Plants that weld car bodies and handle heavy sheet parts need a floor-standing six-axis robot arm. It carries welding guns and grippers between stations that are too far apart for a smaller machine. About 300 arms are needed a year.

The plants run the arms themselves, in shifts, and pay for the repairs. Any motor must therefore come out with the arm standing in its cell, without another joint being opened. Greasing must be possible from outside. The hall has weld spatter and dust, and runs at 5 to 40 °C. Fences stand close behind the arm. It must hold its pose when the power fails, and meet ISO 10218-1.

The control cabinet exists. Its cables end in two size 24 B plugs, one for power and one for signals.

| Need | Target or limit |
|---|---|
| Payload, held in any pose | 130 kg, centred 250 mm ahead of the tool face |
| Level reach, upright axis to wrist centre | at least 2,750 mm |
| Turn about the upright axis | full circle |
| Speeds, from floor to tool | 90, 75, 85, 150, 135, 240 °/s |
| Torque held about the tool's axis | 400 N m |
| Repeatability | ±0.3 mm |
| Mass | at most 1,600 kg |
| Radius swept behind the column, arm upright | at most 800 mm |
| Supply | 200 V three-phase, 10 kW |
| Tool face | ISO 9409-1-125-6-M10 |
| Floor plate | eight M20 threads at (±348, ±262) and (±262, ±348) mm from the upright axis |

The designer's answer:

**What the shoulder has to hold**

The payload and the reach set everything else. I put the shoulder 330 mm ahead of the upright axis and 810 mm up, with 1,330 mm to the elbow. The wrist centre lies 1,402 mm along the forearm and 235 mm above the elbow. The lower arm leans 80° forward and 65° back. Level reach is then 330 + 1,330 × sin 80° + √(1,402² + 235²) = 3,061 mm.

With the tool face 230 mm past the wrist centre and the load 250 mm further, the load alone puts 130 × 9.81 × 3.21 = 4,090 N m on the shoulder at full lean. With the links I estimate 11 to 12 kN m. A 5.9 kW servo gives 28 N m; through 210:1 at 80 % efficiency that is 4,700 N m. Something has to carry the rest.

A counterweight is the simple answer. At the sweep limit its lever is at most 330 + 800 = 1,130 mm, so 7,500 N m takes 7,500 / (9.81 × 1.13) = 677 kg. That breaks the mass limit. I choose a spring balancer of about 125 kg, pivoted behind the shoulder and pulling on a crank of 200 mm on the lower arm.

One spring of that force doesn't fit a short can, so three are nested: outside diameters 288, 232 and 180 mm, of 24, 22 and 18 mm wire. Their rates add up to 33 + 41 + 31, about 106 N/mm. They pull 16 kN with the arm upright, and 16 + 0.106 × 206 = 38 kN at full lean. The lever there is 197 mm, which gives 7.5 kN m. The wire then sees 680 to 725 MPa, so the springs must be shot-peened and pre-set. The inner two may become service parts if every cycle leans far. How many such cycles they last has to be worked out before release. As the three together push with 16 kN even at rest, the balancer must then be exchanged whole. Plain screws would let a plant open its lid, so twelve shear-off screws hold it. Their hexagons break off as they are tightened, and the cones that stay give a key no hold. A painted warning forbids drilling them out.

The elbow has the same motor through 189:1, good for 4,230 N m. The load takes 130 × 9.81 × 1.90 = 2,420 N m. The forearm's own weight takes nearly all the rest, so there is no room for more mass out there.

The drive of the upright axis lifts no weight and has only inertia to overcome. I estimate 3,700 kg m² at full stretch. The peak of 9,470 N m then reaches 90 °/s (1.57 rad/s) in 3,700 × 1.57 / 9,470 = 0.6 s.

**Three drives through one forearm**

Three 3 kW motors of about 10 kg each drive the wrist. Mounted at the wrist, they would add about 380 N m to an elbow that has nothing left. They go just above the elbow axis instead, on the rear of a gearbox, and drive through two tubes and a shaft nested in the forearm.

Roll is reduced 105:1, bend 115.5:1 and flange 65:1. Mitre gears turn the bend and flange drives across the wrist, and two spur trains in a side case carry them forward. The load puts 130 × 9.81 × 0.48 = 612 N m on roll or bend, against 1,080 rated. The flange holds 490 N m. In all three the reducer is the limit.

The inner shaft is 17 mm thick and spans 911 mm between needle bearings. It whirls at about 2,470 rpm (π/2 × √(E/ρ) × d/4 / L²) and turns at 3,000 × 41 / 65 = 1,892 rpm at most. Rolling the wrist also drags motors 5 and 6, which the controller has to correct.

The forearm tube is cast aluminium A356 with a 12 mm wall, Ø182 tapering to Ø166. The load bends its root with 1.9 kN m, only 7.5 MPa. Iron would add about 18 kg over the plain length, at the wrong end of the arm.

**A full circle and still a hard stop**

Fixed blocks can't give a full turn. A 50 mm dog and a 70 mm post at a radius of 350 mm use up 120 / 350 rad, about 20°. So the stop is a lever that rocks from one buffer to the other as the dog arrives from either side. The shoulder and elbow turn less, and take fixed horns with polyurethane buffers.

**Castings, gears and sheet**

Base, turntable, lower arm, elbow housing, balancer can and wrist housing are ductile iron, sand cast. They are hollow and curved, and at 300 a year a pattern suits them better than welding and stress-relieving each one. Casting asks for 1.5° of draft, 3 mm of stock on machined faces and openings for the cores. On the lower arm, which has 9 mm walls, sheet covers close those openings and the harness clamps sit on top.

Gears are 16MnCr5, hobbed or milled, then case hardened. Sheet covers and clamps are laser cut, and most of them folded, which needs no tooling.

All six reducers are bought cycloidal units whose own main bearings carry the joint; only the bend joint has a further bearing, on its far side. I need few large bearing seats that way, and little backlash. Where a link sits on a reducer's carrier, a pilot alone centres it. A dowel in a radial slot fixes its angle, so the two don't fight over the same distance. Motors, bearings, seals and connectors are bought too.

**Cables**

They enter through the two base connectors, are clamped, and rise through an 80 mm pipe on the upright axis. They pass under the balancer and climb the outside of the lower arm in an aluminised sleeve. On the arm a damaged cable is reached by opening clamps; inside the pipe it has to be drawn through. Tool lines end at a socket and valves on the elbow housing, so no cable runs along the forearm.

**Building and repairing it**

The foot is built first: base, swivel reducer, turntable. Its fifteen M16 screws go in from below, so a new swivel reducer means lifting the arm off its floor plate. I accept that for a rare job.

Then come the shoulder reducer, its motor and the lower arm. The balancer is pinned in with the arm upright, where its force is least; two jack screws through its lid hold the springs meanwhile. Elbow, forearm with wrist, wrist motors and harness follow.

Every motor sits on a spigot with four screws and draws out with its own gear. The brake leaves with it, so the arm must be propped first. For that the shoulder and elbow each need a bolt-on lock, sized for the worst pose with the load; before a wrist motor comes out, the tool is set down. Nine nipples and eight plugged outlets serve the grease points.

**Check against the brief**

- Payload in any pose: to be tested at the shoulder. I estimate 4,740 N m reaching forward, 1 % over the rating. With the forearm folded back over the top it is about 5,170 N m with the load at the flange itself, and more at 250 mm. That makes 5,170 + 130 × 9.81 × 0.25 = 5,490 N m. The peak rating of 11,760 N m covers passing through. At a standstill friction takes nothing from the motor, which then needs 5,490 / 210 = 26 N m of its 28; the reducer's 4,900 N m is a rating for its life in motion. As 7 % is little on an estimate, the motor's heat must be measured while it holds that pose. The elbow has almost no margin and must be tested.
- Reach: met, 3,061 mm against 2,750.
- Full circle: met, 360° between the controller's limits.
- Speeds: met by the gearing at 105, 85, 95, 170, 155 and 270 °/s, against 90, 75, 85, 150, 135 and 240, each under 3,000 motor rpm. At the brief's speeds this holds with all wrist axes moving. The motors' torque is rated at 2,000 rpm, so full speed with the full load is to be tested.
- Torque about the tool's axis: met, 490 N m against 400.
- Repeatability: to be tested.
- Mass: met, under the limit of 1,600 kg. The specified mass is 1,300 kg; my sum by link is nearer 1,395, so the first arm gets weighed.
- Sweep behind: met, about 710 mm of the 800 allowed, at the balancer's rear edge.
- Supply: 200 V met. The 10 kW is to be tested on a real cycle, as the motors total 26.7 kW.
- Tool face: bolt circle, threads, Ø80 centring and Ø160 outside met. The flange itself is Ø184, which a tool that centres on the outside wouldn't fit, so it ends in a Ø160 step, 6 mm high. Its twelve screws are sunk 0.5 mm below the step's foot, as their heads reach out to Ø163 and would stop the tool. Their seats cut 12 × 8.3° out of the step and leave 260° to centre on. Under the heads 20 − 6 − 8.5 = 5.5 mm of steel stay. A screw tightened to 17 kN loads the π × 13 × 5.5 = 225 mm² round its head with 76 MPa in shear, which C45 bears. A tool whose rim reaches back more than 6 mm doesn't seat. Whether the plants have one is still to be asked of the buyer; if so, the step must grow.
- Floor holes and plugs: met, with eight Ø24 holes for M20 bolts at (±348, ±262) and (±262, ±348) mm, and two size 24 B connectors, one for power and one for signals.
- Motor exchange: missed at the shoulder and elbow, for want of their locks. It has to be worked out where these bolt on in any pose, and how they hold about 5,490 N m at the shoulder and up to 4,230 N m at the elbow. For the other four motors it is met by layout: their gears, Ø75 to Ø100, pass through spigot bores of at least Ø110.
- Outside greasing: met by layout, as all nine nipples and eight outlets can be reached from outside, a few of them in open pockets.
- Holding on power failure: a spring-applied brake in every motor, to be tested. The brakes' torque isn't specified yet. It must exceed 5,490 / 210 = 26 N m at the shoulder and 4,230 / 189 = 22 N m at the elbow.
- ISO 10218-1, spatter, dust and temperature: to be tested.

The model below doesn't have the joint locks yet. I hold back its release for them and for the springs' life.

design.py (build123d, millimetres) builds the pieces and their assembly, and ends with product, the parts list, where each made piece names the folder of its shop programs. Its other words: bodies: what moves as one, the first standing still; joins: how the copies of a body hold; joints: a tree, each at 0 in the pose drawn; stops: copies that meet at the end of a range; loops: pins that close a linkage; couples: gears, screws, belts and cables; followers: pushed along until they touch; springs: their two ends; cables: drawn only; order: each copy with the way it comes from, and how far; show: about six seconds of the product at work; stands: false if it is held, hung or bolted down; mounted: what a wall, door or bench holds; pushed: stays until it is moved on; yearly: how many are made in a year; spec: the ratings, loads, sizes and flows of such a product; drives: what moves each axis; tools: tool points with their payload. Part 1 of 6:

FILE: design.py
"""Six-axis industrial robot for 130 kg, with a spring balancer and an all-gear wrist."""

import math
from dataclasses import dataclass
from functools import cache

from build123d import *


# ---------------------------------------------------------------- axes
SHOULDER_X, SHOULDER_Z = 330, 810  # axis 2, from axis 1 and the floor
ARM_LENGTH = 1330  # axis 2 to axis 3
FOREARM_RISE = 235  # axis 3 to the forearm's line
FOREARM_LENGTH = 1402  # axis 3 to the wrist centre
HAND_LENGTH = 230  # wrist centre to the tool face
SWIVEL_POSE = 102  # axis 1 from the base's front, which faces away from the connectors
SWIVEL_RANGE, SHOULDER_RANGE, ELBOW_RANGE = (-180, 180), (-65, 80), (-80, 190)

# ---------------------------------------------------------------- shop sizes
DRAFT = 1.5
STOCK = 3  # on cast faces that are machined
LEAD_IN = 1
CUTTER_R = 10  # corners of milled flats
BACKLASH = 0.04  # off each gear; mates are lapped together after hardening, a step that is left out
PRESS = 0.02  # a shaft over its hole
SEAT_PRESS = 0.012  # a bearing's ring on or in its seat
MOTOR_FIT = 0.004  # a gear's ground bore over a motor's shaft, H6/k5: it goes on by hand, as the encoder takes no blows
FIRM_PRESS = 0.025  # an outer ring that sits in aluminium, or that swings under load
RING_SLIP, RING_FLOAT = 0.03, 1  # a ring that slides on its seat as the housing warms, and its room to do so
SHIM = 1  # chosen in steps of 0.1 to set a mitre pair or an end float
SLIP = 0.04  # a shaft or spigot under its hole
PILOT_SLIP = 0.1  # a large pilot under its milled seat
# thread: pitch, clearance hole, spot face, head diameter, socket
THREADS = {3: (0.5, 3.4, 6.5, 5.5, 2.5), 4: (0.7, 4.5, 8, 7, 3), 5: (0.8, 5.5, 10, 8.5, 4), 6: (1, 6.6, 11, 10, 5), 8: (1.25, 9, 15, 13, 6),
           10: (1.5, 11, 18, 16, 8), 12: (1.75, 13.5, 20, 18, 10), 16: (2, 17.5, 26, 24, 14), 20: (2.5, 22, 33, 30, 17), 24: (3, 26, 40, 36, 19)}
KEYS = {5: (5, 3, 2.3), 8: (7, 4, 3.3), 10: (8, 5, 3.3)}  # DIN 6885, by width: height, depth in the shaft, depth in the hub
BEARINGS = {"6002": (15, 32, 9), "6203": (17, 40, 12), "6906": (30, 47, 9), "16006": (30, 55, 9), "6007": (35, 62, 14),
            "6010": (50, 80, 16), "6011": (55, 90, 18), "6913": (65, 90, 13), "AXK1730": (17, 30, 4), "HK1712": (17, 23, 12), "GE40": (40, 62, 22)}  # bore, outside, width
PLAIN_BALL = (53, 28)  # the inner ring of a GE40: sphere, width
SHIMS = {15: 21, 16: 22, 17: 30, 30: 36, 55: 68}  # bore: outside


@dataclass(frozen=True)
class Motor:
    """An AC servo motor. Its flange lies on z = 0, the shaft points to +z."""
    square: float
    flange: float
    spigot: float
    bolt_circle: float
    bolt: int
    shaft: float
    shaft_length: float
    key: int
    stator: float  # lengths from the flange to the end of each section
    brake: float
    encoder: float
    side_plug: bool  # the power plug points across the motor, else to its rear
    plug: tuple  # thread, diameter, length
    draw_bolt: int  # thread in the shaft's end


MAIN_MOTOR = Motor(176, 20, 114.3, 200, 12, 35, 70, 10, 200, 255, 300, True, (40, 50, 64), 12)
WRIST_MOTOR = Motor(130, 14, 110, 145, 8, 24, 65, 8, 125, 165, 195, False, (28, 34, 46), 8)
MOTOR_TURNS = {1: 180, 2: -90, 3: 180, 4: -90, 5: 180, 6: 180}  # of the terminal blocks
MOTOR_SPIGOT, MOTOR_SHOULDER = 8, 11
SIGNAL_PLUG, PLUG_THREAD = (16, 22, 30), 10  # thread, diameter, length


@dataclass(frozen=True)
class Reducer:
    """A cycloidal reducer. Its case flange seats on z = 0, the screw heads are on +z. Pairs are (diameter, z)."""
    ratio: float
    flange: tuple
    pilot: tuple
    tail: tuple
    nose: tuple
    output: tuple
    case_bolts: tuple  # circle, number, thread
    output_bolts: tuple  # circle, angles, thread
    race: float  # section of the main bearings
    bore: float  # in the carrier, for the input


CRANK_GAPS = tuple(group + step for group in (60, 180, 300) for step in (-32, -16, 0, 16, 32))  # output bolts stand between the three cranks
REDUCER_1 = Reducer(51.5, (556, 75), (460, -34), (448, -55), (480, 112), (440, 130), (520, 24, 12), (320, CRANK_GAPS, 16), 30, 157)
REDUCER_2 = Reducer(210, (370, 22), (328, -25), (316, -95), (326, 32), (270, 44), (350, 24, 12), (216, CRANK_GAPS, 16), 24, 45)
REDUCER_3 = Reducer(189, (325, 24), (284, -25), (274, -85), (278, 32), (240, 44), (304, 16, 12), (200, CRANK_GAPS, 12), 20, 55)
REDUCER_4 = Reducer(52.5, (256, 20), (200, -20), (190, -24), (212, 66), (190, 73), (232, 16, 8), (170, (18, 60, 84, 108, 131, 229, 252, 276, 300, 342), 10), 14, 67)
REDUCER_5 = Reducer(77, (256, 23), (200, -25), (192, -40), (205, 38), (150, -46), (232, 16, 8), (110, 12, 10), 14, 31)
REDUCER_6 = Reducer(41, (222, 20), (160, -18), (150, -34), (186, 37), (172, 40), (202, 16, 8), (150, tuple(range(15, 360, 30)), 8), 12, 25)
SWIVEL_GRIP, INPUT_BEARING = 152, (-28, -18)  # under the bolts of carrier 1; in carrier 6
SWIVEL_PORT, SWIVEL_O_RINGS = 6, (-6, -27)  # the grease port of reducer 1 lies between two O-rings
PILOT_DEPTH = 8  # a carrier in its link
DOWEL, DOWEL_ANGLE, ROLL_DOWEL_ANGLE = (10, 24), 120, 0  # clocks a link on its carrier
DOWEL_SLOT = (12, 13)  # length and depth in the link; it lies along a radius, so that the pilot alone centres
INPUT_HUB, DRAW_BOLTS, DRAW_GRIP = 60, {2: 200, 3: 60}, 24  # the input gears of axes 2 and 3 on their motors: hub, bolts, thread in the shaft
TAIL_ROOM = 6  # between a reducer and an unmachined wall

# ---------------------------------------------------------------- end stops of axes 1 to 3; they meet beyond the controller's range
SHOULDER_OVERRUN, ELBOW_OVERRUN = 1, 3  # degrees; the shoulder's buffers have their travel before the arm reaches the balancer
BUFFER_D, BUFFER_H, BUFFER_STUD = 30, 15, (8, 20)
LEVER_X, LEVER_Z, LEVER_POST, LEVER_TILT = 340, 208, (70, 245), 28  # axis 1 passes half a turn each way, so its stop rocks; post: width, top
LEVER_LENGTH, LEVER_WING, LEVER_END_R, LEVER_T = 157, 92, 15, 20
LEVER_PIN, LEVER_JOURNAL, LEVER_HEAD = (25, 40), 28, (40, 5)
SWIVEL_DOG, SWIVEL_DOG_W, SWIVEL_DOG_Z = (336, 366), 50, (335, 385)  # radii; the undersides of its tooth and its arm
SHOULDER_HORN, SHOULDER_DOG, SHOULDER_BUFFER_AT = (194, 230, 34, -176), (190, 224, 46, -146), (209, -160)  # radii, half height or length, y of the tip; radius, y
ELBOW_HORN, ELBOW_BUFFER_AT = (170, 224, 50, -174), (199, -192)  # likewise

# ---------------------------------------------------------------- base; the connector box points to +y
BASE_SIDE, BASE_CORNER, BASE_PLATE, BASE_WALL = 784, 44, 30, 12
BASE_TOP, BASE_FLANGE = 250, 45  # seat of reducer 1, and the metal under it
CONE_FOOT_R, CONE_NECK_R, CONE_NECK_Z = 380, 279, 222
FOOT_SIDE, FOOT_HEIGHT = 176, 5
ANCHOR_FAR, ANCHOR_NEAR, ANCHOR_HOLE, ANCHOR_SEAT = 348, 262, 24, 42
ANCHOR_BOLT, ANCHOR_WASHER = (20, 70), (21, 37, 3)
EYE_AT, EYE_SEAT = 356, 45
BASE_TIE_AT = (364, 194)  # holes for the fixture
WINDOW_X, WINDOW_W, WINDOW_H, WINDOW_Z, FRAME_W, FRAME_TOP = 372, 204, 90, 81, 300, 152
BOX_W, BOX_END, BOX_TOP, BOX_WALL = 350, 520, 318, 12
BOX_NECK_Y, BOX_NECK_Z, BOX_BROW_Y = 290, 232, 355
BOX_MID_Z, BOX_MOUTH = 165, (276, 230)
BOX_BOSS = (0, 440, 110, 90, 30)  # x, y, length, width, height
BOX_SCREWS = (306, 258)
BASE_NIPPLE = (-15, 234, 284)  # angle, height, radius of its pad
NAME_PLATE, NAME_PLATE_AT, NAME_PLATE_SCREWS = (135, 82, 1), (425, 262), (121, 68)
SWITCH_AT, SWITCH_SIZE, SWITCH_BODY, SWITCH_SCREWS = (132, 287), (56, 44, 92), 55, 40
SWITCH_LEAD, SWITCH_SLEEVE, SWITCH_GAP, EARTH_AT, COVER_EARTH_AT = 8, 15, 4, (0, 129), (0, -60)
BASE_CLAMP_Y, BASE_CLAMP_LENGTH = 385, 40  # takes the twist of the harness off the connectors
SHEET = 2  # covers, boxes and clamps; bent at a radius of one thickness
PLATE = 4  # brackets
CONNECTOR_COVER = (340, 292, 72)
CONNECTOR_X, CONNECTOR_Z, CONNECTOR_CUTOUT, CONNECTOR_SCREWS = 105, -36, (36, 112), (32, 130)  # size 24 B bulkhead housing
CONNECTOR = (44, 118, 72)
BATTERY_BOX, BATTERY_BOX_Z = (440, 144, 94), 118
BATTERY_PLATE_SCREWS, BATTERY_BOX_SCREWS, GLAND_AT = (240, 60), (410, 112), (40, -30)
BOARD, BOARD_SCREWS, BOARD_AT, BOARD_LIFT, BOARD_PLUG = (110, 70, 1.6), (100, 60), (-56, 20), 10, (46, 0)
CELL_X, CELL_ROWS, HOLDER_PEGS, PEG_HOLE = 13, (-18, 0, 18), ((-2.75, -6), (-49.23, 6)), 2.64  # AA cell holders
SPACER_D, STANDOFF_D, BATTERY_PLATE = 12, 4.2, 6
EYE_BOLT = (24, 36, 50, 90, 50, 90)  # DIN 580: thread, its length, collar, ring outside and inside, height

# ---------------------------------------------------------------- turntable
TABLE_Z = BASE_TOP + REDUCER_1.output[1]
DECK_R, DECK_LOW, DECK_HIGH, DECK_BOSS_D = 285, 400, 438, 472
DECK_LUGS, DECK_LUG_W, DECK_LUG_Z = 10, 56, 366
ZONE_DOG = (328, 66, 110)  # reach, length, width; it stands over the zone switch while the arm points to the front
GEAR_ROOM_R, GEAR_ROOM_Z, GEAR_ROOM_OUTLET = 124, 424, (-85, 20)
MOTOR_1_Y, MOTOR_1_Z, MOTOR_1_BLOCK = 150, 462, (204, -70, 252)  # width, from, to
SWIVEL_MODULE, SWIVEL_TEETH, SWIVEL_FACE = 2.5, (28, 92), 25
CENTRE_GEAR_Z, CENTRE_GEAR_BORE, CENTRE_GEAR_SCREWS = TABLE_Z + 5, 110, (138, 6, 8)
PIPE_D, PIPE_BORE, PIPE_LENGTH, PIPE_FLANGE, PIPE_SEAT, PIPE_SCREWS = 90, 80, 270, (118, 8), 92, (105, 4, 5)
RING_R, RING_FACE, RING_BACK, RING_WALL, RING_HUB_R = 257, -140, 6, 12, 190
MOTOR_2_Y, MOTOR_2_BOSS_R = 120, 128
SHOULDER_BORED, ELBOW_BORED = 40, 36  # the cored rooms widen behind the reducers' pilots
MOTOR_WALL, MOTOR_OUTLET = 30, (0, -104)  # under motors 2 and 3
PEDESTAL_X = 75  # its rear wall
STOP_TOP, STOP_TIP, STOP_HEEL = (524, 625), (562, 545), (520, 470)
CORE_HOLES, CORE_HOLE_D = ((160, 520), (330, 500)), 56
DECK_RIBS, RIB = ((130, -252, 620), (222, -190, 570)), 18  # x, toe, top
PIVOT_X, PIVOT_Y, PIVOT_Z = -385, -225, 763  # balancer trunnions
BRACKET_SPAN, BRACKET_T, BRACKET_R, BRACKET_EDGE_R = 450, 24, 120, 5
BRACKET_HEEL, BRACKET_KNEE, BRACKET_TOE, BRACKET_SWEEP = (-322, 440), (-36, 392), (75, 505), (200, 960, -452)
CRADLE_FLOOR, FAR_BRACKET_END, FAR_BRACKET_T = 16, -78, 16  # the far bracket stands on the deck and is thinner but for its boss
CRADLE_RIB, CRADLE_RIB_TOP = ((-260, -430), (96, -115)), 530  # leads the near trunnion's load to the pedestal
TRANSPORT_HOLE = (-300, 528)
RING_LUG = (60, 90, -34)  # length, height, near side
SWIVEL_ZERO = (262, 60, 10)  # radius and angle of a pin that drops through the deck into reducer 1's flange at zero, and its diameter

# ---------------------------------------------------------------- lower arm; origin on axis 2
ARM_PARTING, ARM_OUTER, ARM_INNER, ARM_WALL, ARM_EDGE_R = -300, -430, -174, 9, 20
HUB_2_R, HUB_3_R, HUB_RIM = 228, 178, 22
ARM_FRONT, ARM_BACK = 124, -94
ARM_OUTLINE = [(0, 0, HUB_2_R), (ARM_FRONT + 2000, 880, -2000), (ARM_FRONT + 200, 1100, -200), (0, ARM_LENGTH, HUB_3_R), (ARM_BACK - 204, 1085, -200), (ARM_BACK - 600, 480, -600)]
HUB_2_LIP, HUB_3_LIP, ARM_FLAT = -335, -355, (215, 1150)  # the outer side slopes to each lip from the ends of its flat
ARM_FLARE = [(-40, 250, 60), (-150, 560, 1200), (ARM_INNER, 900, 2000)]  # y, z and radius of the inner side's corners
HUB_2_BACK, HUB_2_SWEEP, HUB_2_FLOOR, HUB_2_BOSS, HUB_2_RIBS = -181, 272, -218, -280, 180
HUB_3_BACK, HUB_3_SWEEP, HUB_3_FLOOR, HUB_3_BOSS, HUB_3_RIBS = -222, 345, -248, -322, 105
HUB_BOSS_D, HUB_BOSS_BORE = 120, 80
HUB_NIPPLE = (76, 285)  # radius, angle
CRANK, CRANK_BOSS_R, CRANK_FACE, ROD_SLOT, ROD_SLOT_X = 200, 48, -290, 50, -146
ROD_GROOVE_D, ROD_GROOVE_LEAN = 48, 85  # in the slot's floor; the rod lies in its middle when the arm has run through its front buffer
LAND, LUG_ROOT = 10, 8  # raised seats of the covers; how far the lugs at the elbow pass the parting
LOWER_COVER, UPPER_COVER = (498, 510, 100), (1030, 210, 84)  # middle, length, width
COVER_X, CLAMP_X, CLAMP_HEIGHTS = 16, -12, (465, 1075)
ARM_INDEX_AT, ARM_TIE_AT = (-66, 240), (-392, 215)  # y, z of the index plate, and of a tapped hole for the user's lines
ARM_BOSS, ARM_BOSSES = (32, 5), ((90, 560), (86, 1010))  # diameter, height; x, z
HUB_DRAINS, DRAIN_ANGLES, DRAIN_D = (350, 286), (60, 180, 300), 9  # circles, and angles from the first rib
HUB_RECESS = (168, 4)  # diameter and depth behind each carrier

# ---------------------------------------------------------------- harness and small plates
SLEEVE_D, CLAMP_LENGTH, CLAMP_FOOT, CLAMP_PITCH = 82, 120, 24, 84
LOOP_D, TAIL_D, TAIL_CLAMP_LENGTH, TAIL_CLAMP_PITCH = 68, 54, 40, 22
TAIL_RUN = 240  # straight, from its clamp across the lower arm's width
TABLE_CLAMP_AT = (-125, 497)
INDEX_PLATE, INDEX_SCREWS = (36, 44, 2), 30
NARROW_PLATE, NARROW_SCREWS, TICK = (14, 24, 2), 16, (0.5, 8)  # on the wrist; depth and length of the mark on the tool flange

# ---------------------------------------------------------------- balancer; origin between the trunnions, z along the rod
CAN_D, CAN_WALL, CAN_FRONT, CAN_REAR, CAN_HEAD, CAN_MOUTH = 324, 10, 272, -195, 22, 292
CAN_BAND, CAN_RECESS, CAN_PLUGS = (330, 36), (150, 10), (276, (12, 168, 192, 348), 10)
TRUNNION_BOSS, TRUNNION_REACH = 92, 193
LID_T, LID_SCREWS, LID_JACK_HOLES = 10, (308, 12, 8), (100, 2, 10)
PIN_D, TRUNNION_D, TRUNNION_FLANGE, TRUNNION_CROWN, TRUNNION_SCREWS = 40, 50, (136, 10), (88, 7), (112, 6, 8)
CRANK_FLANGE, CRANK_SCREWS = (76, 10), (58, 2, 8)
ROD_D, ROD_LENGTH, EYE_R, EYE_W, EYE_NECK, EYE_STUD = 40, 571, 42, 44, 95, (24, 36)
ROD_FLATS, LOCK_PIN, LOCK_PIN_AT = (36, 25), (6, 40), 24  # the rod is tightened by its flats, and the stud pinned in rod and eye
BUSH_D, BUSH_LENGTH, BUSH_FLANGE, BUSH_SCREWS = 60, 125, (110, 16), (86, 4, 8)
WIPER, BUSH_GROOVE, BUSH_NIPPLE, GREASE_THREAD = (50, 5, 8), (60, 3, 4), (0, 33), 8  # outside, seat, height; diameter, z, width; x, y
DISC_D, DISC_T, DISC_STEP, SPRING_PILOT_R = 278, 14, 4, 66  # each step centres a spring
DISC_HUB, LOCK_WASHER = (70, 24, 42, 62), (21.4, 30.7, 3.4)  # diameter; heights of the washer's seat, the rod's seat and the top
# They pull 16 kN upright and 38 kN at full lean, where the wire sees half its tensile strength (EN 13906-1). They are shot-peened and pre-set, steps that are not listed
SPRINGS = {"Outer spring": (288, 24, 5.5, 640), "Middle spring": (232, 22, 6.25, 555), "Inner spring": (180, 18, 8, 540)}  # outside, wire, coils, free length
SPRING_END = 0.2

# ---------------------------------------------------------------- elbow housing; origin on axis 3
ELBOW_RING_R, ELBOW_FACE, ELBOW_PARTING, ELBOW_WALL, ELBOW_HUB_R = 206, -170, -48, 12, 164
ELBOW_NEAR, ELBOW_FAR, ELBOW_FRONT, ELBOW_TOP, ELBOW_CHIN = -150, 158, 334, 388, -138
MOTOR_3_Y = -45
GEARBOX_REAR, GEARBOX_FLOOR, GEARBOX_ROOM = 215, 102, (237, 313)
WRIST_MOTOR_AT = {4: (120, 135), 5: (120, 45), 6: (106, -35)}  # distance and angle from the forearm's line
WRIST_MODULE, WRIST_TEETH = 2, {4: (40, 80), 5: (48, 72), 6: (41, 65)}
WRIST_PLANES = {4: (272, 284), 5: (257, 269), 6: (240, 252)}
PINION_HUB, PINION_END, END_WASHER, PINION_SCREW = 40, 69, (36, 5), 25
SWIVEL_WASHER, SWIVEL_SCREW = (46, 8), (30, 26.9)  # diameter, thickness; length, countersunk head
GEARBOX_OUTLET_Z = 325
ELBOW_PAD = (290, 0, 80, 140, 10)  # x, y, length, width, height
ELBOW_LEDGE, ELBOW_LUG = (105, 165), (216, 46, -208)  # z and start; radius, height, end
ELBOW_WEB, TRANSPORT_SCREWS = (-20, 250), ((215, 95), (150, -10))  # the floor's slanting edge, from and to; x, y
ELBOW_BRIDGE = (40, -60)  # the wall that ties the gearbox and the rim to the reducer's drum: x of its rear end, y of its far face
ELBOW_TIE_HOLES = (370, (30, 150, 210, 330))
HARNESS_BRACKET, HARNESS_BRACKET_AT, HARNESS_BRACKET_SCREWS, HARNESS_PAD = (88, 112, 50), (212, 228), ((44, -35), (44, 35), (74, 0)), 6
VALVE_BRACKET, VALVE_BRACKET_AT, VALVE_SCREWS = (222, 176, 145), (13, -42), ((-85, -60), (-85, 70), (95, 70), (95, 5))
VALVE_WAY, MANIFOLD, MANIFOLD_AT, MANIFOLD_SCREWS = ((-16, 48), 24), (140, 96, 100), (32, 88), (124, 70)
SOCKET, SOCKET_AT, SOCKET_SCREWS = (104, 62, 42), (-16, 48), 92

# ---------------------------------------------------------------- forearm; z along it, from axis 3
TUBE_START, TUBE_END, TUBE_D, TUBE_WALL = 340, 1094, (182, 166), 12
TUBE_FLANGE, TUBE_SPIGOT, TUBE_BOLTS, TUBE_COLLAR = (290, 25), (210, 8), (255, 12, 12), 26
TUBE_JACK_HOLES, TUBE_NOTCH = (272, tuple(range(0, 360, 60)), 8), (26, 7)
TUBE_PADS, TUBE_PAD, TUBE_PAD_SCREWS = (530, 752), (70, 60, 95), (36, 46)  # places; length, width, top
TUBE_BEARING_Z, TUBE_HUB, TUBE_SEAL = 335, (104, 368), (50, 72, 8)
ROLL_WEB, ROLL_SEAL, ROLL_LAND = (1040, 1054, 75), (65, 85, 10), -36  # closes the grease room of reducer 4: from, to, hole
ROLL_PORT, ROLL_PORT_ANGLES = (108, 1048, 20), (330, 150)  # radius, z and depth of its inlet and outlet
ROLL_TUBE, BEND_TUBE, FLANGE_SHAFT, CROSS_SHAFT = (51, 40, 50), (36, 22, 35), (17, 0, 16), (19, 0, 16)  # stock, bore, ground seats
SHAFT_LEAD, SEAL_LEAD, LEAD_ANGLE = 1, 3, 30  # lengths of the lead-ins for a hub and for a lip seal (ISO 6194), and their angle to the axis
LEAD_SLOPE = math.tan(math.radians(LEAD_ANGLE))
DRAW_HOLE = (6, 14)  # a gear is drawn onto a slender shaft by a bolt in its end
INPUT_WASHER, INPUT_SCREW = (6.4, 17, 3), 16  # clamp the mitre pinion on the input of reducer 6, which no anvil reaches
STOP_LIP = (12, 1.5)  # bore and thickness of the lip by which a gear stops on an end of the flange shaft
WHEEL_ENDS = {5: 296, 6: 267}  # of the hubs
SHORT_KEY, LONG_KEY, CROSS_KEY, SHAFT_KEY = 14, 18, 25, 5
ROLL_SLEEVE = (-60, -20)  # the tube's seat in reducer 4

# ---------------------------------------------------------------- wrist; origin at its centre
WRIST_BACK = TUBE_END + REDUCER_4.output[1] - FOREARM_LENGTH
WRIST_FLANGE, WRIST_NECK_R, WRIST_INDEX = (200, 20), 56, (9, 98.5)  # the index plate from the rear face, and from the axis
APEX_X, CHAMBER_R, CHAMBER_WALL, CHAMBER_BORE, CHAMBER_SEAT, CHAMBER_FLOOR, MITRE_WAY = -160, 54, 8, 88, 20, -51, 85  # the rear mitre gears
FORK_FACE, FORK_INNER, FORK_ARM = -112, -70, 64
FORK_ROOT_X, FORK_ROOT, FORK_SWEEP = -106, 140, 100  # the arm widens at 45 degrees into the ring: where it ends, its height there, the radius of the hollow
RING_TIE_HOLES, CHAMBER_OUTLET_Y, FOOT_RELIEF = (232, (45, 315)), 30, (26, 1.5)
CASE_Y, CASE_FLOOR, CASE_TOP, CASE_LID = 66, 78, 126, 14  # side case
CASE_REAR, CASE_HALF, CASE_NOSE_R, CASE_BOLTS = -203, 61, 48, (60, 104)
CASE_SCREWS = ((-48, 51), (-48, -51), (30, 30), (30, -30))
BEND_ZERO, LID_FLOAT = (60, 8, 12), 0.2  # x and diameter of a pin that drops through the case into the swing body at zero, and the metal round it
SPUR_TEETH, SPUR_FACE, SPUR_PLANES, CROSS_HUB = (32, 48), 16, {6: 81, 5: 104}, 32
IDLER_FACE, IDLER_LIP, CIRCLIP_GROOVE = 18, 2, (42.5, 1.85)  # DIN 472, 40
MITRE_MODULE, LARGE_MITRE, SMALL_MITRE = 2.5, (32, 14, 46), (20, 10, 29)  # teeth, face, apex to back
MITRE_ADDENDUM = 0.8 * MITRE_MODULE  # stub teeth
SLEEVE_BEARINGS, GEAR_NOSE = (49, 69), 22  # the large mitre gear's hub ends so far from the apex
DRUM_BEARING_Y, DRUM_SEAL, SEAL_SLEEVE_BORE = 40, (75, 90, 8), 66
DRUM_R, DRUM_FAR, NECK_R, NECK_HEIGHT, NECK_FLARE, HEAD_FACE, HEAD_R = 76, 62, 60, 146, (110, 150), 170, 111
DRUM_BORE, DRUM_PILOT, NECK_WALL, NECK_WEB, NECK_PORT_X = 60, 66, 12, 48, 95
BEND_SLEEVE, MITRE_HUB, MITRE_COLLAR, IDLER_PIN = (-120, -90), (30, 42), (35, 31), (17, 22, 8)
CAP_D, CAP_HEIGHT, CAP_FLANGE, CAP_WALL, CAP_SCREWS, CAP_NIPPLE = 176, 30, 8, 5, (191, 6, 6), (72, 50)
TOOL_D, TOOL_BORE, TOOL_RECESS, TOOL_HOLES = 184, 60, (80, 8), (125, 6, 10)  # ISO 9409-1-125-6-M10
TOOL_STEP = (160, 6)  # diameter and height of the outside that a tool may centre on; the flange's screws lie below its foot


# ================================================================ drawing aids
SLOPE = math.tan(math.radians(DRAFT))
WAYS = {"+x": ((0, 1, 0), (1, 0, 0)), "-x": ((0, 1, 0), (-1, 0, 0)), "+y": ((1, 0, 0), (0, 1, 0)), "-y": ((1, 0, 0), (0, -1, 0)), "+z": ((1, 0, 0), (0, 0, 1)), "-z": ((1, 0, 0), (0, 0, -1))}


def facing(way, x=0, y=0, z=0, turn=0):
    """The plane through a point that looks one way, turned about its normal."""
    return Plane(Plane((x, y, z), *WAYS[way]).location * Rot(0, 0, turn))


def moved(plane, x=0, y=0, z=0, flip=False):
    return Plane(plane.location * Pos(x, y, z) * Rot(180 * flip, 0, 0))


def polar(radius, angle):
    return radius * math.cos(math.radians(angle)), radius * math.sin(math.radians(angle))


def circle_of(diameter, angles):
    """Points on a pitch circle: at the given angles, or so many evenly, starting half a pitch from x."""
    if isinstance(angles, int):
        angles = [360 * (k + 0.5) / angles for k in range(angles)]
    return [polar(diameter / 2, a) for a in angles]


def corners_of(length, width):
    return [(sx * length / 2, sy * width / 2) for sx, sy in ((1, 1), (-1, 1), (-1, -1), (1, -1))]


def pair_of(pitch):
    return [(-pitch / 2, 0), (pitch / 2, 0)]


def shifted(points, x, y):
    return [(px + x, py + y) for px, py in points]


def chamfered(points):
    """A closed profile whose corners (x, y, size) are broken."""
    out = []
    for before, (x, y, *size), after in zip(points[-1:] + points[:-1], points, points[1:] + points[:1]):
        ways = [(Vector(p[0] - x, p[1] - y)).normalized() * size[0] for p in (before, after)] if any(size) else [Vector()]
        out += [(x + w.X, y + w.Y) for w in ways]
    return out


def joined(arcs):
    """The face inside arcs (start, middle, end) that straight lines join; its normal is +z."""
    edges = []
    for (a, middle, b), following in zip(arcs, arcs[1:] + arcs[:1]):
        if (a - b).length > 1e-6:
            edges.append(Edge.make_three_point_arc(a, middle, b))
        edges.append(Edge.make_line(b, following[0]))
    face = Face(Wire(edges))
    return face if face.normal_at().Z > 0 else -face


def rounded(points):
    """A polygon whose corners (x, y, radius) are rounded."""
    arcs = []
    for before, (x, y, *radius), after in zip(points[-1:] + points[:-1], points, points[1:] + points[:1]):
        at, r = Vector(x, y), radius[0] if radius else 0
        u, v = (Vector(*before[:2]) - at).normalized(), (Vector(*after[:2]) - at).normalized()
        half = math.radians(u.get_angle(v)) / 2
        arcs.append((at + u * (r / math.tan(half)), at + (u + v).normalized() * (r / math.sin(half) - r), at + v * (r / math.tan(half))) if r else (at, at, at))
    return joined(arcs)


def tangent(a, b):
    """Angle of the outward normal of the line that runs from circle a to circle b."""
    return math.degrees(math.atan2(b[1] - a[1], b[0] - a[0]) - math.acos((a[2] - b[2]) / math.dist(a[:2], b[:2])))


def belt(circles, inset=0):
    """The outline that runs anticlockwise round circles (x, y, radius); a negative radius is a hollow."""
    arcs = []
    for before, (x, y, r), after in zip(circles[-1:] + circles[:-1], circles, circles[1:] + circles[:1]):
        start, end = tangent(before, (x, y, r)), tangent((x, y, r), after)
        sweep = (end - start) % 360 if r > 0 else -((start - end) % 360)
        arcs.append(tuple(Vector(x, y) + Vector(*polar(r - inset, start + sweep * f)) for f in (0, 0.5, 1)))
    return joined(arcs)


def oblong(x0, x1, y0, y1, radius=0):
    return rounded([(x0, y0, radius), (x1, y0, radius), (x1, y1, radius), (x0, y1, radius)])


def centred(length, width, radius=0):
    return oblong(-length / 2, length / 2, -width / 2, width / 2, radius)


def disc(radius, x=0, y=0):
    return Face(Wire.make_circle(radius, Plane((x, y, 0))))


def prism(face, plane, start, end, mode=Mode.ADD):
    extrude(plane.offset(start) * face, end - start, dir=plane.z_dir, mode=mode)


def tapered(face, plane, height, draft=DRAFT):
    """A solid that stands on a plane and narrows away from it, to either side."""
    solid = Solid.extrude_taper(face, (0, 0, abs(height)), draft)
    return plane * (solid if height > 0 else solid.mirror(Plane.XY))


def drafted(face, plane, *heights, draft=DRAFT, mode=Mode.ADD):
    solids = [tapered(face, plane, height, draft) for height in heights]
    add(solids[0].fuse(*solids[1:]) if solids[1:] else solids[0], mode=mode)


def revolved(face, plane=Plane.XY, mode=Mode.ADD):
    """Turns a section (radius, height) about the plane's normal."""
    revolve(plane.location * Rot(90, 0, 0) * face, Axis(plane.origin, plane.z_dir), mode=mode)


def turned(profile, plane=Plane.XY, mode=Mode.ADD):
    revolved(rounded(chamfered(profile)), plane, mode)


def barrel(diameter, plane, start, end, mode=Mode.ADD):
    prism(disc(diameter / 2), plane, start, end, mode)


def blend(edges, radius):
    fillet(ShapeList(edges), radius)


# ================================================================ machined features; each plane looks out of the metal
def cutter(profile, plane=Plane.XY):
    """The room that a turning tool of this section clears."""
    return Solid.revolve(plane.location * Rot(90, 0, 0) * rounded(profile), 360, Axis(plane.origin, plane.z_dir))


@dataclass(frozen=True)
class Pad:
    """A faced ring."""
    plane: Plane
    outer: float
    inner: float = 0
    stock: float = STOCK

    def rooms(self):
        return [cutter([(self.inner / 2, 0), (self.outer / 2, 0), (self.outer / 2, self.stock + 1), (self.inner / 2, self.stock + 1)], self.plane)]


@dataclass(frozen=True)
class Flat:
    """A faced oblong."""
    plane: Plane
    length: float
    width: float
    stock: float = STOCK

    def rooms(self):
        return [Solid.extrude(self.plane * centred(self.length, self.width, CUTTER_R), self.plane.z_dir * (self.stock + 1))]


@dataclass(frozen=True)
class Spigot:
    """A faced ring round a spigot with a lead-in."""
    plane: Plane
    outer: float
    d: float
    height: float

    def rooms(self):
        r, top = self.d / 2, self.height + STOCK + 1
        return [cutter([(r, 0), (self.outer / 2, 0), (self.outer / 2, top), (r - LEAD_IN, top), (r - LEAD_IN, self.height), (r, self.height - LEAD_IN)], self.plane)]


@dataclass(frozen=True)
class Seat:
    """An H7 bore with a lead-in; rough is the hole that it starts from."""
    plane: Plane
    d: float
    depth: float
    rough: float = 0
    lead: float = LEAD_IN

    def rooms(self):
        r = self.d / 2
        return [cutter([(0, -self.depth), (r, -self.depth), *([(r, -self.lead)] if self.lead else []), (r + self.lead, 0), (0, 0)], self.plane)]


@dataclass(frozen=True)
class Slot:
    """A blind slot with round ends, along the plane's x."""
    plane: Plane
    length: float
    width: float
    depth: float

    def mouth(self):
        return self.plane * belt([(*centre, self.width / 2) for centre in pair_of(self.length - self.width)])

    def rooms(self):
        return [Solid.extrude(self.mouth(), self.plane.z_dir * -self.depth)]


@dataclass(frozen=True)
class BackFaces:
    """Seats for a ring of screw heads, cut from the rim by a disc cutter."""
    plane: Plane
    points: list
    seat: float
    cutter: float
    width: float = 4

    def centres(self):
        return [Vector(p) + Vector(p).normalized() * (self.cutter - self.seat) / 2 for p in self.points]

    def rooms(self):
        return [Solid.make_cylinder(self.cutter / 2, self.width, moved(self.plane, c.X, c.Y)) for c in self.centres()]


@dataclass(frozen=True)
class Holes:
    """Drilled holes; depth is that of the full diameter."""
    plane: Plane
    points: list
    d: float
    depth: float
    through: bool = False
    thread: tuple = ()  # diameter, pitch, depth
    spot: tuple = ()  # diameter, depth below the plane, metal above it
    reamed: bool = False

    def places(self, lift=0):
        return [self.plane.location * Pos(x, y, lift) for x, y in self.points]

    def rooms(self):
        r, top = self.d / 2, self.spot[2] if self.spot else 0
        mouth, level = ([(self.spot[0] / 2, top), (self.spot[0] / 2, -self.spot[1])], -self.spot[1]) if self.spot else ([], top)
        if self.thread:
            major, _, length = self.thread
            wall = [(major / 2, level), (major / 2, -length)] + ([(r, -length), (r, -self.depth)] if length < self.depth else [])
        else:
            wall = [(r, level), (r, -self.depth)]
        drill = cutter([(0, top), *mouth, *wall, (0, -self.depth - (0 if self.through else 0.6 * r))])
        return [place * drill for place in self.places()]


def tapped(plane, points, size, length, through=False, spot=(), pitch=None):
    pitch = pitch or THREADS[size][0]
    return Holes(plane, points, round(size - pitch - 0.001, 1), length if through else length + 3 * pitch, through, (size, pitch, length), spot)


def cleared(plane, points, size, depth, sunk=None, above=0):
    """Clearance holes; sunk gives them a spot face or counterbore of that depth."""
    return Holes(plane, points, THREADS[size][1], depth, True, spot=(THREADS[size][2], sunk, above) if sunk is not None else ())


def nipple_hole(plane, point, depth):
    """M10 x 1 for a grease nipple, or for the taper plug of an outlet."""
    return Holes(plane, [point], 9, depth, True, (10, 1, depth if depth < 15 else 10))


def machine(*features):
    """Mills the faces, then bores, then drills."""
    for kinds in ((Pad, Flat, Spigot, BackFaces), Seat, (Slot, Holes)):
        rooms = [room for feature in features if isinstance(feature, kinds) for room in feature.rooms()]
        if rooms:
            add(rooms, mode=Mode.SUBTRACT)


def keyway(bore, key, start, end):
    """A DIN 6885 keyway through a hub, on +x."""
    prism(oblong(0, bore / 2 + KEYS[key][2], -key / 2, key / 2), Plane.XY, start, end, Mode.SUBTRACT)


def keyseat(diameter, key, length, z):
    """A DIN 6885 keyseat in a shaft, on +x."""
    with BuildSketch(facing("+x", diameter / 2 - KEYS[key][1], 0, z)) as slot:
        SlotOverall(length, key, rotation=90)
    extrude(slot.sketch, key, mode=Mode.SUBTRACT)


def motor_mount(motor, plane, bore_depth, rough, length):
    """The spigot bore and the four blind tapped holes that take a motor."""
    return Seat(plane, motor.spigot, bore_depth, rough), tapped(plane, circle_of(motor.bolt_circle, 4), motor.bolt, length)


def reducer_mount(reducer, plane, depth, length, through=False):
    """The pilot bore and the ring of tapped holes that take a reducer's case."""
    circle, count, size = reducer.case_bolts
    return Seat(plane, reducer.pilot[0], depth, reducer.pilot[0] - 2 * STOCK), tapped(plane, circle_of(circle, count), size, length, through)


def output_points(reducer):
    return circle_of(*reducer.output_bolts[:2])


def dowel_place(reducer, plane, side):
    """On the circle of a carrier's bolts, with x along the radius; side is -1 where the plane looks against the reducer's z."""
    angle = ROLL_DOWEL_ANGLE if reducer == REDUCER_4 else DOWEL_ANGLE
    return Plane(plane.location * Rot(0, 0, side * angle) * Pos(reducer.output_bolts[0] / 2, 0))


def dowel_slot(reducer, plane, side):
    length, depth = DOWEL_SLOT
    return Slot(dowel_place(reducer, plane, side), length, DOWEL[0] + SLIP, depth)


def buffer_hole(plane, points=((0, 0),)):
    return tapped(plane, points, BUFFER_STUD[0], BUFFER_STUD[1] + 3)


def seat_for(number, press):
    """The bore for a bearing's outer ring."""
    return BEARINGS[number][1] - press


# ================================================================ base
BOX_FACE = facing("+y", 0, BOX_END, BOX_MID_Z, 180)
BATTERY_FACE = facing("-x", -WINDOW_X, 0, BATTERY_BOX_Z, 180)
NAME_FACE = Plane((BOX_W / 2 - SLOPE * (NAME_PLATE_AT[1] - FOOT_HEIGHT), *NAME_PLATE_AT), (0, 1, 0), (1, 0, SLOPE))
SWITCH_FACE = facing("+z", *SWITCH_AT, BOX_NECK_Z)
ANCHOR_POINTS = corners_of(2 * ANCHOR_FAR, 2 * ANCHOR_NEAR) + corners_of(2 * ANCHOR_NEAR, 2 * ANCHOR_FAR)
BASE_PARTING = Plane.XY.offset(FOOT_HEIGHT)
BASE_CLAMP_FACE = facing("+z", 0, BASE_CLAMP_Y, FOOT_HEIGHT + BOX_WALL)
BASE_NIPPLE_FACE = Plane(Rot(0, 0, BASE_NIPPLE[0]) * Plane((BASE_NIPPLE[2], 0, BASE_NIPPLE[1]), (0, 1, 0), (1, 0, SLOPE)).location)
LEVER_FACE = Plane((SLOPE * (LEVER_Z - FRAME_TOP) - LEVER_X, 0, LEVER_Z), (0, -1, 0), (-1, 0, SLOPE))


def box_side(inset=0):
    """The connector box from the side: a low neck, then a brow up to its roof."""
    return rounded([(0, -20), (BOX_END + 60, -20), (BOX_END + 60, BOX_TOP - inset), (BOX_BROW_Y + inset / 2, BOX_TOP - inset, 24), (BOX_NECK_Y + 22 + inset, BOX_NECK_Z - inset, 8), (0, BOX_NECK_Z - inset)])


@cache
def base_outside():
    half = BASE_SIDE / 2
    with BuildPart() as box:
        drafted(oblong(-BOX_W / 2, BOX_W / 2, 100, BOX_END + 30), BASE_PARTING, BOX_TOP + 10)
        prism(box_side(), Plane.YZ, -BOX_W, BOX_W, Mode.INTERSECT)
        blend([e for e in box.edges() if abs(e.center().X) > 100 and e.center().Z > BOX_NECK_Z - 1 and 110 < e.center().Y < BOX_END], 10)
        split(bisect_by=BOX_FACE, keep=Keep.BOTTOM)
    with BuildPart() as frames:
        half_top = FRAME_W / 2 - 13
        prism(rounded([(-FRAME_W / 2, FOOT_HEIGHT), (FRAME_W / 2, FOOT_HEIGHT), (half_top, FRAME_TOP, 14), (-half_top, FRAME_TOP, 14)]), Plane.YZ, -WINDOW_X, WINDOW_X)
    with BuildPart() as base:
        drafted(oblong(-half, half, -half, half, BASE_CORNER), BASE_PARTING, BASE_PLATE - FOOT_HEIGHT, draft=2)
        revolved(rounded([(0, BASE_PLATE - 5), (CONE_FOOT_R + 9, BASE_PLATE - 5), (CONE_FOOT_R + 9, BASE_PLATE), (CONE_FOOT_R, BASE_PLATE, 12), (CONE_NECK_R + 1, CONE_NECK_Z, 30), (CONE_NECK_R - 1, BASE_TOP + STOCK), (0, BASE_TOP + STOCK)]))
        add([box.part, frames.part])
        x, y, length, width, height = BOX_BOSS
        drafted(oblong(x - length / 2, x + length / 2, y - width / 2, y + width / 2, 20), Plane.XY.offset(BOX_TOP - 1), height, draft=8)
        width, top = LEVER_POST
        drafted(oblong(-LEVER_X, 10 - CONE_NECK_R, -width / 2, width / 2, 6), Plane.XY.offset(FRAME_TOP), top - FRAME_TOP)
        angle, z, radius = BASE_NIPPLE
        drafted(oblong(radius - 30, radius + 30 * SLOPE, -14, 14, 3), facing("+z", z=z - 30, turn=angle), 42)
        for x, y in corners_of(2 * EYE_AT, 2 * EYE_AT):
            drafted(disc(31, x, y), Plane.XY.offset(BASE_PLATE - 1), EYE_SEAT + STOCK - BASE_PLATE + 1, draft=12)
        for x, y in corners_of(BASE_SIDE - FOOT_SIDE - 8, BASE_SIDE - FOOT_SIDE - 8):
            drafted(oblong(x - FOOT_SIDE / 2, x + FOOT_SIDE / 2, y - FOOT_SIDE / 2, y + FOOT_SIDE / 2, BASE_CORNER), BASE_PARTING, -FOOT_HEIGHT - STOCK, draft=10)
    return base.part


@cache
def base_room():
    under, mouth_r = BASE_TOP - BASE_FLANGE, REDUCER_1.pilot[0] / 2 - STOCK
    with BuildPart() as box:
        drafted(oblong(-BOX_W / 2 + BOX_WALL, BOX_W / 2 - BOX_WALL, 200, BOX_END - 12), BASE_PARTING.offset(BOX_WALL), BOX_TOP)
        prism(box_side(BOX_WALL), Plane.YZ, -BOX_W, BOX_W, Mode.INTERSECT)
        prism(oblong(-BOX_W, BOX_W, -BOX_TOP, BOX_TOP), BOX_FACE, -22, 0, Mode.SUBTRACT)
        barrel(2 * CONE_NECK_R + 4, Plane.XY, under, BOX_TOP, Mode.SUBTRACT)
        prism(oblong(-BOX_MOUTH[0] / 2, BOX_MOUTH[0] / 2, -BOX_MOUTH[1] / 2, BOX_MOUTH[1] / 2, 24), BOX_FACE, -30, 10)
    with BuildPart() as room:
        revolved(rounded([(0, -20), (CONE_FOOT_R - 17, -20), (CONE_FOOT_R - 17, BASE_PLATE, 30), (CONE_NECK_R - BASE_WALL + 8, under, 6), (mouth_r, under), (mouth_r, BASE_TOP + 20), (0, BASE_TOP + 20)]))
        add(box.part)
        prism(oblong(-WINDOW_W / 2, WINDOW_W / 2, WINDOW_Z - WINDOW_H / 2, WINDOW_Z + WINDOW_H / 2, 6), Plane.YZ, -WINDOW_X - 10, WINDOW_X + 10)
    return room.part


@cache
def base_features():
    top, reach = facing("+z", z=BASE_TOP), BASE_SIDE - FOOT_SIDE - 8
    seat, ring = reducer_mount(REDUCER_1, top, BASE_FLANGE + 1, BASE_FLANGE, through=True)
    return {
        **{f"foot {k + 1}": Flat(facing("-z", x, y), FOOT_SIDE + 10, FOOT_SIDE + 10) for k, (x, y) in enumerate(corners_of(reach, reach))},
        "reducer face": Pad(top, 2 * CONE_NECK_R + 6, seat.rough - 6), "reducer pilot": seat, "reducer bolts": ring,
        **{f"eye seat {k + 1}": Pad(facing("+z", x, y, EYE_SEAT), 66) for k, (x, y) in enumerate(corners_of(2 * EYE_AT, 2 * EYE_AT))},
        "eyes": tapped(facing("+z", z=EYE_SEAT), corners_of(2 * EYE_AT, 2 * EYE_AT), 24, EYE_SEAT, through=True),
        "anchors": Holes(facing("+z", z=BASE_PLATE - 1), ANCHOR_POINTS, ANCHOR_HOLE, BASE_PLATE - 1, True, spot=(ANCHOR_SEAT, 0, 1)),
        "ties": cleared(facing("+z", z=BASE_PLATE), corners_of(2 * BASE_TIE_AT[0], 2 * BASE_TIE_AT[1]) + corners_of(2 * BASE_TIE_AT[1], 2 * BASE_TIE_AT[0]), 8, BASE_PLATE),
        "connector cover": tapped(BOX_FACE, corners_of(*BOX_SCREWS), 6, 14),
        "battery plate": tapped(moved(BATTERY_FACE, y=-BATTERY_PLATE_SCREWS[1] / 2), corners_of(*BATTERY_PLATE_SCREWS), 6, 12),
        "name plate": tapped(NAME_FACE, corners_of(*NAME_PLATE_SCREWS), 4, 7),
        "switch": tapped(SWITCH_FACE, pair_of(SWITCH_SCREWS), 5, 7),
        "switch lead": Holes(SWITCH_FACE, [(0, 0)], SWITCH_LEAD, BOX_WALL + 1, True), "earth": tapped(BOX_FACE, [EARTH_AT], 6, 12),
        "clamp": tapped(moved(BASE_CLAMP_FACE, z=-BOX_WALL, flip=True), clamp_points(SLEEVE_D, 0), 6, BOX_WALL, through=True),
        "grease": nipple_hole(BASE_NIPPLE_FACE, (0, 0), BASE_NIPPLE[2] + 1 - seat.d / 2),
        "lever pin": Holes(LEVER_FACE, [(0, 0)], LEVER_PIN[0], LEVER_PIN[1] + 3, reamed=True),
        "buffers": tapped(facing("+z", -LEVER_X - LEVER_T / 2 - 1, 0, FRAME_TOP, 90), pair_of(2 * LEVER_WING), BUFFER_STUD[0], FRAME_TOP - WINDOW_Z - WINDOW_H / 2, through=True),
    }


def make_base():
    with BuildPart() as base:
        add(base_outside())
        add(base_room(), mode=Mode.SUBTRACT)
        machine(*base_features().values())
    return base.part


# ================================================================ turntable; parted on y = 0
SIDE = Plane.XZ  # x to the front, z up, looking to -y
RING_PLANE = facing("-y", SHOULDER_X, RING_FACE, SHOULDER_Z)
TABLE_SEAT = facing("-z", z=TABLE_Z - PILOT_DEPTH, turn=-90)
PIPE_PLANE = facing("+z", z=MOTOR_1_Z)
MOTOR_1_PLANE = facing("+z", 0, MOTOR_1_Y, MOTOR_1_Z)
MOTOR_1_TOP = MOTOR_1_Z + 10  # of the block, as cast
DOG_PLANE = facing("+z", z=DECK_LUG_Z, turn=90 + math.degrees(math.atan2(*SWITCH_AT[::-1])))
MOTOR_2_PLANE = facing("+y", SHOULDER_X, MOTOR_2_Y, SHOULDER_Z)
PIVOT_PLANES = [facing("-y", PIVOT_X, PIVOT_Y - BRACKET_SPAN / 2, PIVOT_Z), facing("+y", PIVOT_X, PIVOT_Y + BRACKET_SPAN / 2, PIVOT_Z)]
TABLE_CLAMP_FACE = facing("-y", TABLE_CLAMP_AT[0], PIVOT_Y - BRACKET_SPAN / 2, TABLE_CLAMP_AT[1], 90)
ARM_INDEX_X = (HUB_2_R - SLOPE * (ARM_INDEX_AT[0] - ARM_PARTING)) / math.cos(math.radians(tangent(*ARM_OUTLINE[:2]))) - ARM_INDEX_AT[1] * math.tan(math.radians(tangent(*ARM_OUTLINE[:2])))
RING_INDEX_FACE = Plane((SHOULDER_X + ARM_INDEX_X, RING_LUG[2] / 2, SHOULDER_Z + ARM_INDEX_AT[1]), (SLOPE, 1, 0), (1, -SLOPE, 0))

HORN_ROOT = facing("-y", SHOULDER_X, RING_FACE + 10, SHOULDER_Z, 180)
HORN_HALF = SHOULDER_HORN[2] - SLOPE * (HORN_ROOT.origin.Y - SHOULDER_BUFFER_AT[1])  # at the buffers
HORN_FACES = [Plane((SHOULDER_X - SHOULDER_BUFFER_AT[0], SHOULDER_BUFFER_AT[1], SHOULDER_Z + side * HORN_HALF), z_dir=(0, -SLOPE, side)) for side in (1, -1)]
STOP_WAY = Vector(STOP_TOP[1] - STOP_TIP[1], 0, STOP_TIP[0] - STOP_TOP[0]).normalized()
STOP_FACE = Plane(Vector(STOP_TOP[0] + STOP_TIP[0], RING_FACE - 50, STOP_TOP[1] + STOP_TIP[1]) / 2, z_dir=STOP_WAY)


def pedestal_outline(inset=0):
    return belt([(PEDESTAL_X + 30, DECK_LOW + 34, 30), (DECK_R - 90, DECK_LOW + 64, 60), (STOP_HEEL[0] - 60, STOP_HEEL[1] + 50, 40), (SHOULDER_X, SHOULDER_Z, RING_R)], inset)


def bracket_outline():
    """From the heel along the underside to the toe, then in a hollow sweep up over the trunnion."""
    (x, z), (toe, top) = BRACKET_KNEE, BRACKET_TOE
    return belt([(BRACKET_HEEL[0], BRACKET_HEEL[1] + 24, 24), (x - 26, z + 8, -16), (x, z + 8, 8), (toe, z + 8, 8), (toe, top, 8), BRACKET_SWEEP, (PIVOT_X, PIVOT_Z, BRACKET_R)], -8)


def level(low, high, reach=600):
    """A slab across y that thins from the parting, so that its level faces draw."""
    return rounded([(0, low), (reach, low + reach * SLOPE * 0.7), (reach, high - reach * SLOPE * 0.7), (0, high), (-reach, high - reach * SLOPE * 0.7), (-reach, low + reach * SLOPE * 0.7)])


@cache
def cradle_gap():
    """The room between the balancer's brackets, less the far boss and the rib."""
    near, far = PIVOT_Y - BRACKET_SPAN / 2 + BRACKET_T, PIVOT_Y + BRACKET_SPAN / 2 - FAR_BRACKET_T
    floor = [(PIVOT_X - 200, BRACKET_HEEL[1] + CRADLE_FLOOR), (BRACKET_HEEL[0], BRACKET_HEEL[1] + CRADLE_FLOOR, 200), (BRACKET_KNEE[0] - 100, DECK_HIGH + 2, 200), (BRACKET_TOE[0] + 60, DECK_HIGH + 2)]
    with BuildPart() as gap:
        prism(rounded([*floor, (floor[-1][0], PIVOT_Z + 200), (floor[0][0], PIVOT_Z + 200)]), SIDE, -far, -near)
        blend([e for e in gap.edges() if e.center().Z < PIVOT_Z and min(abs(e.center().Y - near), abs(e.center().Y - far)) < 0.01 and e.bounding_box().size.X > 1], 10)
        prism(oblong(FAR_BRACKET_END, floor[-1][0], DECK_HIGH + 2, PIVOT_Z + 200), SIDE, -RING_BACK - 20, -far + 20)
        barrel(TRUNNION_FLANGE[0], PIVOT_PLANES[1], -BRACKET_T, 0, Mode.SUBTRACT)
        start, end = (Vector(point) for point in CRADLE_RIB)
        across = Plane(start, (start - end).cross(Vector(0, 0, 1)), end - start)
        prism(rounded([(-RIB / 2, DECK_LOW), (RIB / 2, DECK_LOW), (RIB / 2, CRADLE_RIB_TOP, 6), (-RIB / 2, CRADLE_RIB_TOP, 6)]), across, -RIB, (end - start).length, Mode.SUBTRACT)
    return gap.part


@cache
def turntable_outside():
    near = PIVOT_Y - BRACKET_SPAN / 2
    with BuildPart() as cradle:
        drafted(bracket_outline(), SIDE, -near, -1, draft=1)
        blend(cradle.faces().sort_by(Axis.Y)[0].edges(), BRACKET_EDGE_R)
        barrel(TRUNNION_FLANGE[0] + 8, PIVOT_PLANES[0], -5, STOCK)
        barrel(TRUNNION_FLANGE[0] + 8, PIVOT_PLANES[1], -5, STOCK)
        add(cradle_gap(), mode=Mode.SUBTRACT)
    with BuildPart() as deck:
        barrel(2 * DECK_R, Plane.XY, DECK_LOW, DECK_HIGH + 1)
        prism(level(DECK_LOW - 20, DECK_HIGH), Plane.YZ, -400, 400, Mode.INTERSECT)
    with BuildPart() as motor_block:
        width, start, end = MOTOR_1_BLOCK
        drafted(oblong(-width / 2, width / 2, DECK_LOW + 10, MOTOR_1_TOP, 8), SIDE, -start, -end)
        drafted(oblong(-GEAR_ROOM_R - 16, GEAR_ROOM_R + 16, DECK_LOW + 10, GEAR_ROOM_Z + 22, 8), SIDE, GEAR_ROOM_R + 14, -GEAR_ROOM_R - 14)
    with BuildPart() as upright:
        drafted(pedestal_outline(), SIDE, -RING_FACE - 2, -RING_BACK)
        blend(upright.faces().sort_by(Axis.Y)[0].edges(), 8)
        drafted(rounded([(*STOP_TOP, 6), (STOP_TOP[0] - 90, STOP_TOP[1] - 20), (DECK_R - 60, DECK_HIGH - 8), (DECK_R - 30, DECK_LOW + 8), (*STOP_HEEL, 20), (*STOP_TIP, 6)]), SIDE, -RING_FACE + 2, -RING_BACK + 2)
        revolved(rounded([(0, -10), (RING_HUB_R + 3, -10), (RING_HUB_R + 1, STOCK), (0, STOCK)]), RING_PLANE)
        revolved(rounded([(0, STOCK), (MOTOR_2_BOSS_R - 1, STOCK), (MOTOR_2_BOSS_R, -26, 20), (RING_HUB_R, RING_BACK - MOTOR_2_Y, 14), (RING_HUB_R + 14, RING_BACK - MOTOR_2_Y), (RING_HUB_R + 14, -MOTOR_2_Y), (0, -MOTOR_2_Y)]), MOTOR_2_PLANE)
        length, height, side = RING_LUG
        front, top = RING_INDEX_FACE.origin.X - SLOPE * side / 2, RING_INDEX_FACE.origin.Z + INDEX_PLATE[1] / 2 + 4
        drafted(oblong(front - length, front, top - 1.5 * height, top, 4), SIDE, -side, -RING_BACK + 1)
        inner, outer, half, tip = SHOULDER_HORN
        drafted(oblong(inner, outer, -half, half, 3), HORN_ROOT, HORN_ROOT.origin.Y - tip)
    with BuildPart() as dog:
        (inner, outer), (tooth, arm) = SWIVEL_DOG, SWIVEL_DOG_Z
        prism(rounded([(DECK_R - 40, arm), (inner, arm, 8), (inner, tooth, 3), (outer, tooth, 3), (outer, DECK_HIGH - 12, 30), (DECK_R - 40, DECK_HIGH - 7)]), Plane.YZ, -SWIVEL_DOG_W, SWIVEL_DOG_W)
        drafted(oblong(-SWIVEL_DOG_W / 2 - SLOPE * inner, SWIVEL_DOG_W / 2 + SLOPE * inner, tooth - 20, DECK_HIGH + 20), SIDE, -outer, mode=Mode.INTERSECT)
    with BuildPart() as ribs:
        for x, toe, top in DECK_RIBS:
            with BuildPart(mode=Mode.PRIVATE) as rib:
                drafted(oblong(x - RIB / 2 - 3, x + RIB / 2 + 3, DECK_LOW + 8, top + 20), SIDE.offset(-RING_FACE - 10), RING_FACE - toe + 20)
                prism(rounded([(RING_FACE + 10, DECK_LOW), (toe, DECK_LOW), (toe, DECK_HIGH - 4), (RING_FACE - 12, top), (RING_FACE + 10, top)]), Plane.YZ, 0, DECK_R, Mode.INTERSECT)
            add(rib.part)
    with BuildPart() as prow:
        drafted(rounded([(DECK_RIBS[1][0] - 30, DECK_LOW + 4), (DECK_R - 30, DECK_LOW + 13), (STOP_TIP[0] - 32, STOP_TIP[1] - 44), (STOP_TIP[0] - 42, STOP_TIP[1] - 12), (DECK_RIBS[1][0] - 30, DECK_HIGH - 16)]), SIDE.offset(-RING_FACE - 10), 80)
        prism(rounded([(0, 0), (0, -206), (DECK_RIBS[1][0] + 8, -206, 30), (STOP_TIP[0], RING_FACE - 4), (STOP_TIP[0], 0)]), Plane.XY, DECK_LOW - 10, SHOULDER_Z, Mode.INTERSECT)
    with BuildPart() as table:
        add([deck.part, motor_block.part, upright.part, dog.part, ribs.part, prow.part, cradle.part])
        barrel(DECK_BOSS_D, Plane.XY, TABLE_Z - PILOT_DEPTH - STOCK, DECK_LOW + 6)
        with BuildSketch(Plane.XY.offset(DECK_LUG_Z)):
            with PolarLocations((DECK_R + DECK_BOSS_D / 2) / 2 - 1, DECK_LUGS, start_angle=22):
                RectangleRounded(DECK_R - DECK_BOSS_D / 2 - 10, DECK_LUG_W, 5)
        extrude(amount=DECK_LOW - DECK_LUG_Z + 6)
        reach, length, width = ZONE_DOG
        prism(oblong(reach - length, reach, -width / 2, width / 2, 8), DOG_PLANE, 0, DECK_LOW - DECK_LUG_Z + 10)
    return table.part


@cache
def turntable_rooms():
    """Gear room, shoulder reducer's room, and the hollow round it."""
    pilot_r = REDUCER_2.pilot[0] / 2 - STOCK
    depth, bored = MOTOR_2_Y - RING_FACE, SHOULDER_BORED
    with BuildPart() as gear_room:
        revolved(rounded([(0, TABLE_Z - 30), (GEAR_ROOM_R, TABLE_Z - 30), (GEAR_ROOM_R, GEAR_ROOM_Z, 8), (PIPE_SEAT / 2 - STOCK, GEAR_ROOM_Z), (PIPE_SEAT / 2 - STOCK, MOTOR_1_Z + 30), (0, MOTOR_1_Z + 30)]))
        barrel(MAIN_MOTOR.spigot - 2 * STOCK, MOTOR_1_PLANE, TABLE_Z - MOTOR_1_Z - 30, 30)
    with BuildPart() as reducer_room:
        spigot_r = MAIN_MOTOR.spigot / 2 - STOCK
        revolved(rounded([(0, 30), (pilot_r, 30), (pilot_r, 2 - bored), (RING_HUB_R - RING_WALL - 3, -bored - 8, 5), (RING_HUB_R - RING_WALL - 3, RING_FACE - RING_BACK + 4, 10), (MOTOR_2_BOSS_R - RING_WALL, MOTOR_WALL - depth, 8), (spigot_r, MOTOR_WALL - depth), (spigot_r, -depth - 30), (0, -depth - 30)]), RING_PLANE)
    with BuildPart() as hollow:
        prism(pedestal_outline(RING_WALL + 3), SIDE, RING_WALL - RING_BACK, -RING_FACE - RING_WALL - 5)
        barrel(2 * RING_HUB_R, RING_PLANE, -200, 0, Mode.SUBTRACT)
        prism(oblong(-400, 400, DECK_LOW, DECK_HIGH + 10), SIDE, -50, 200, Mode.SUBTRACT)
        for x, z in CORE_HOLES:
            prism(disc(CORE_HOLE_D / 2 - 4, x, z), SIDE, -60, 20)
    return gear_room.part, reducer_room.part, hollow.part
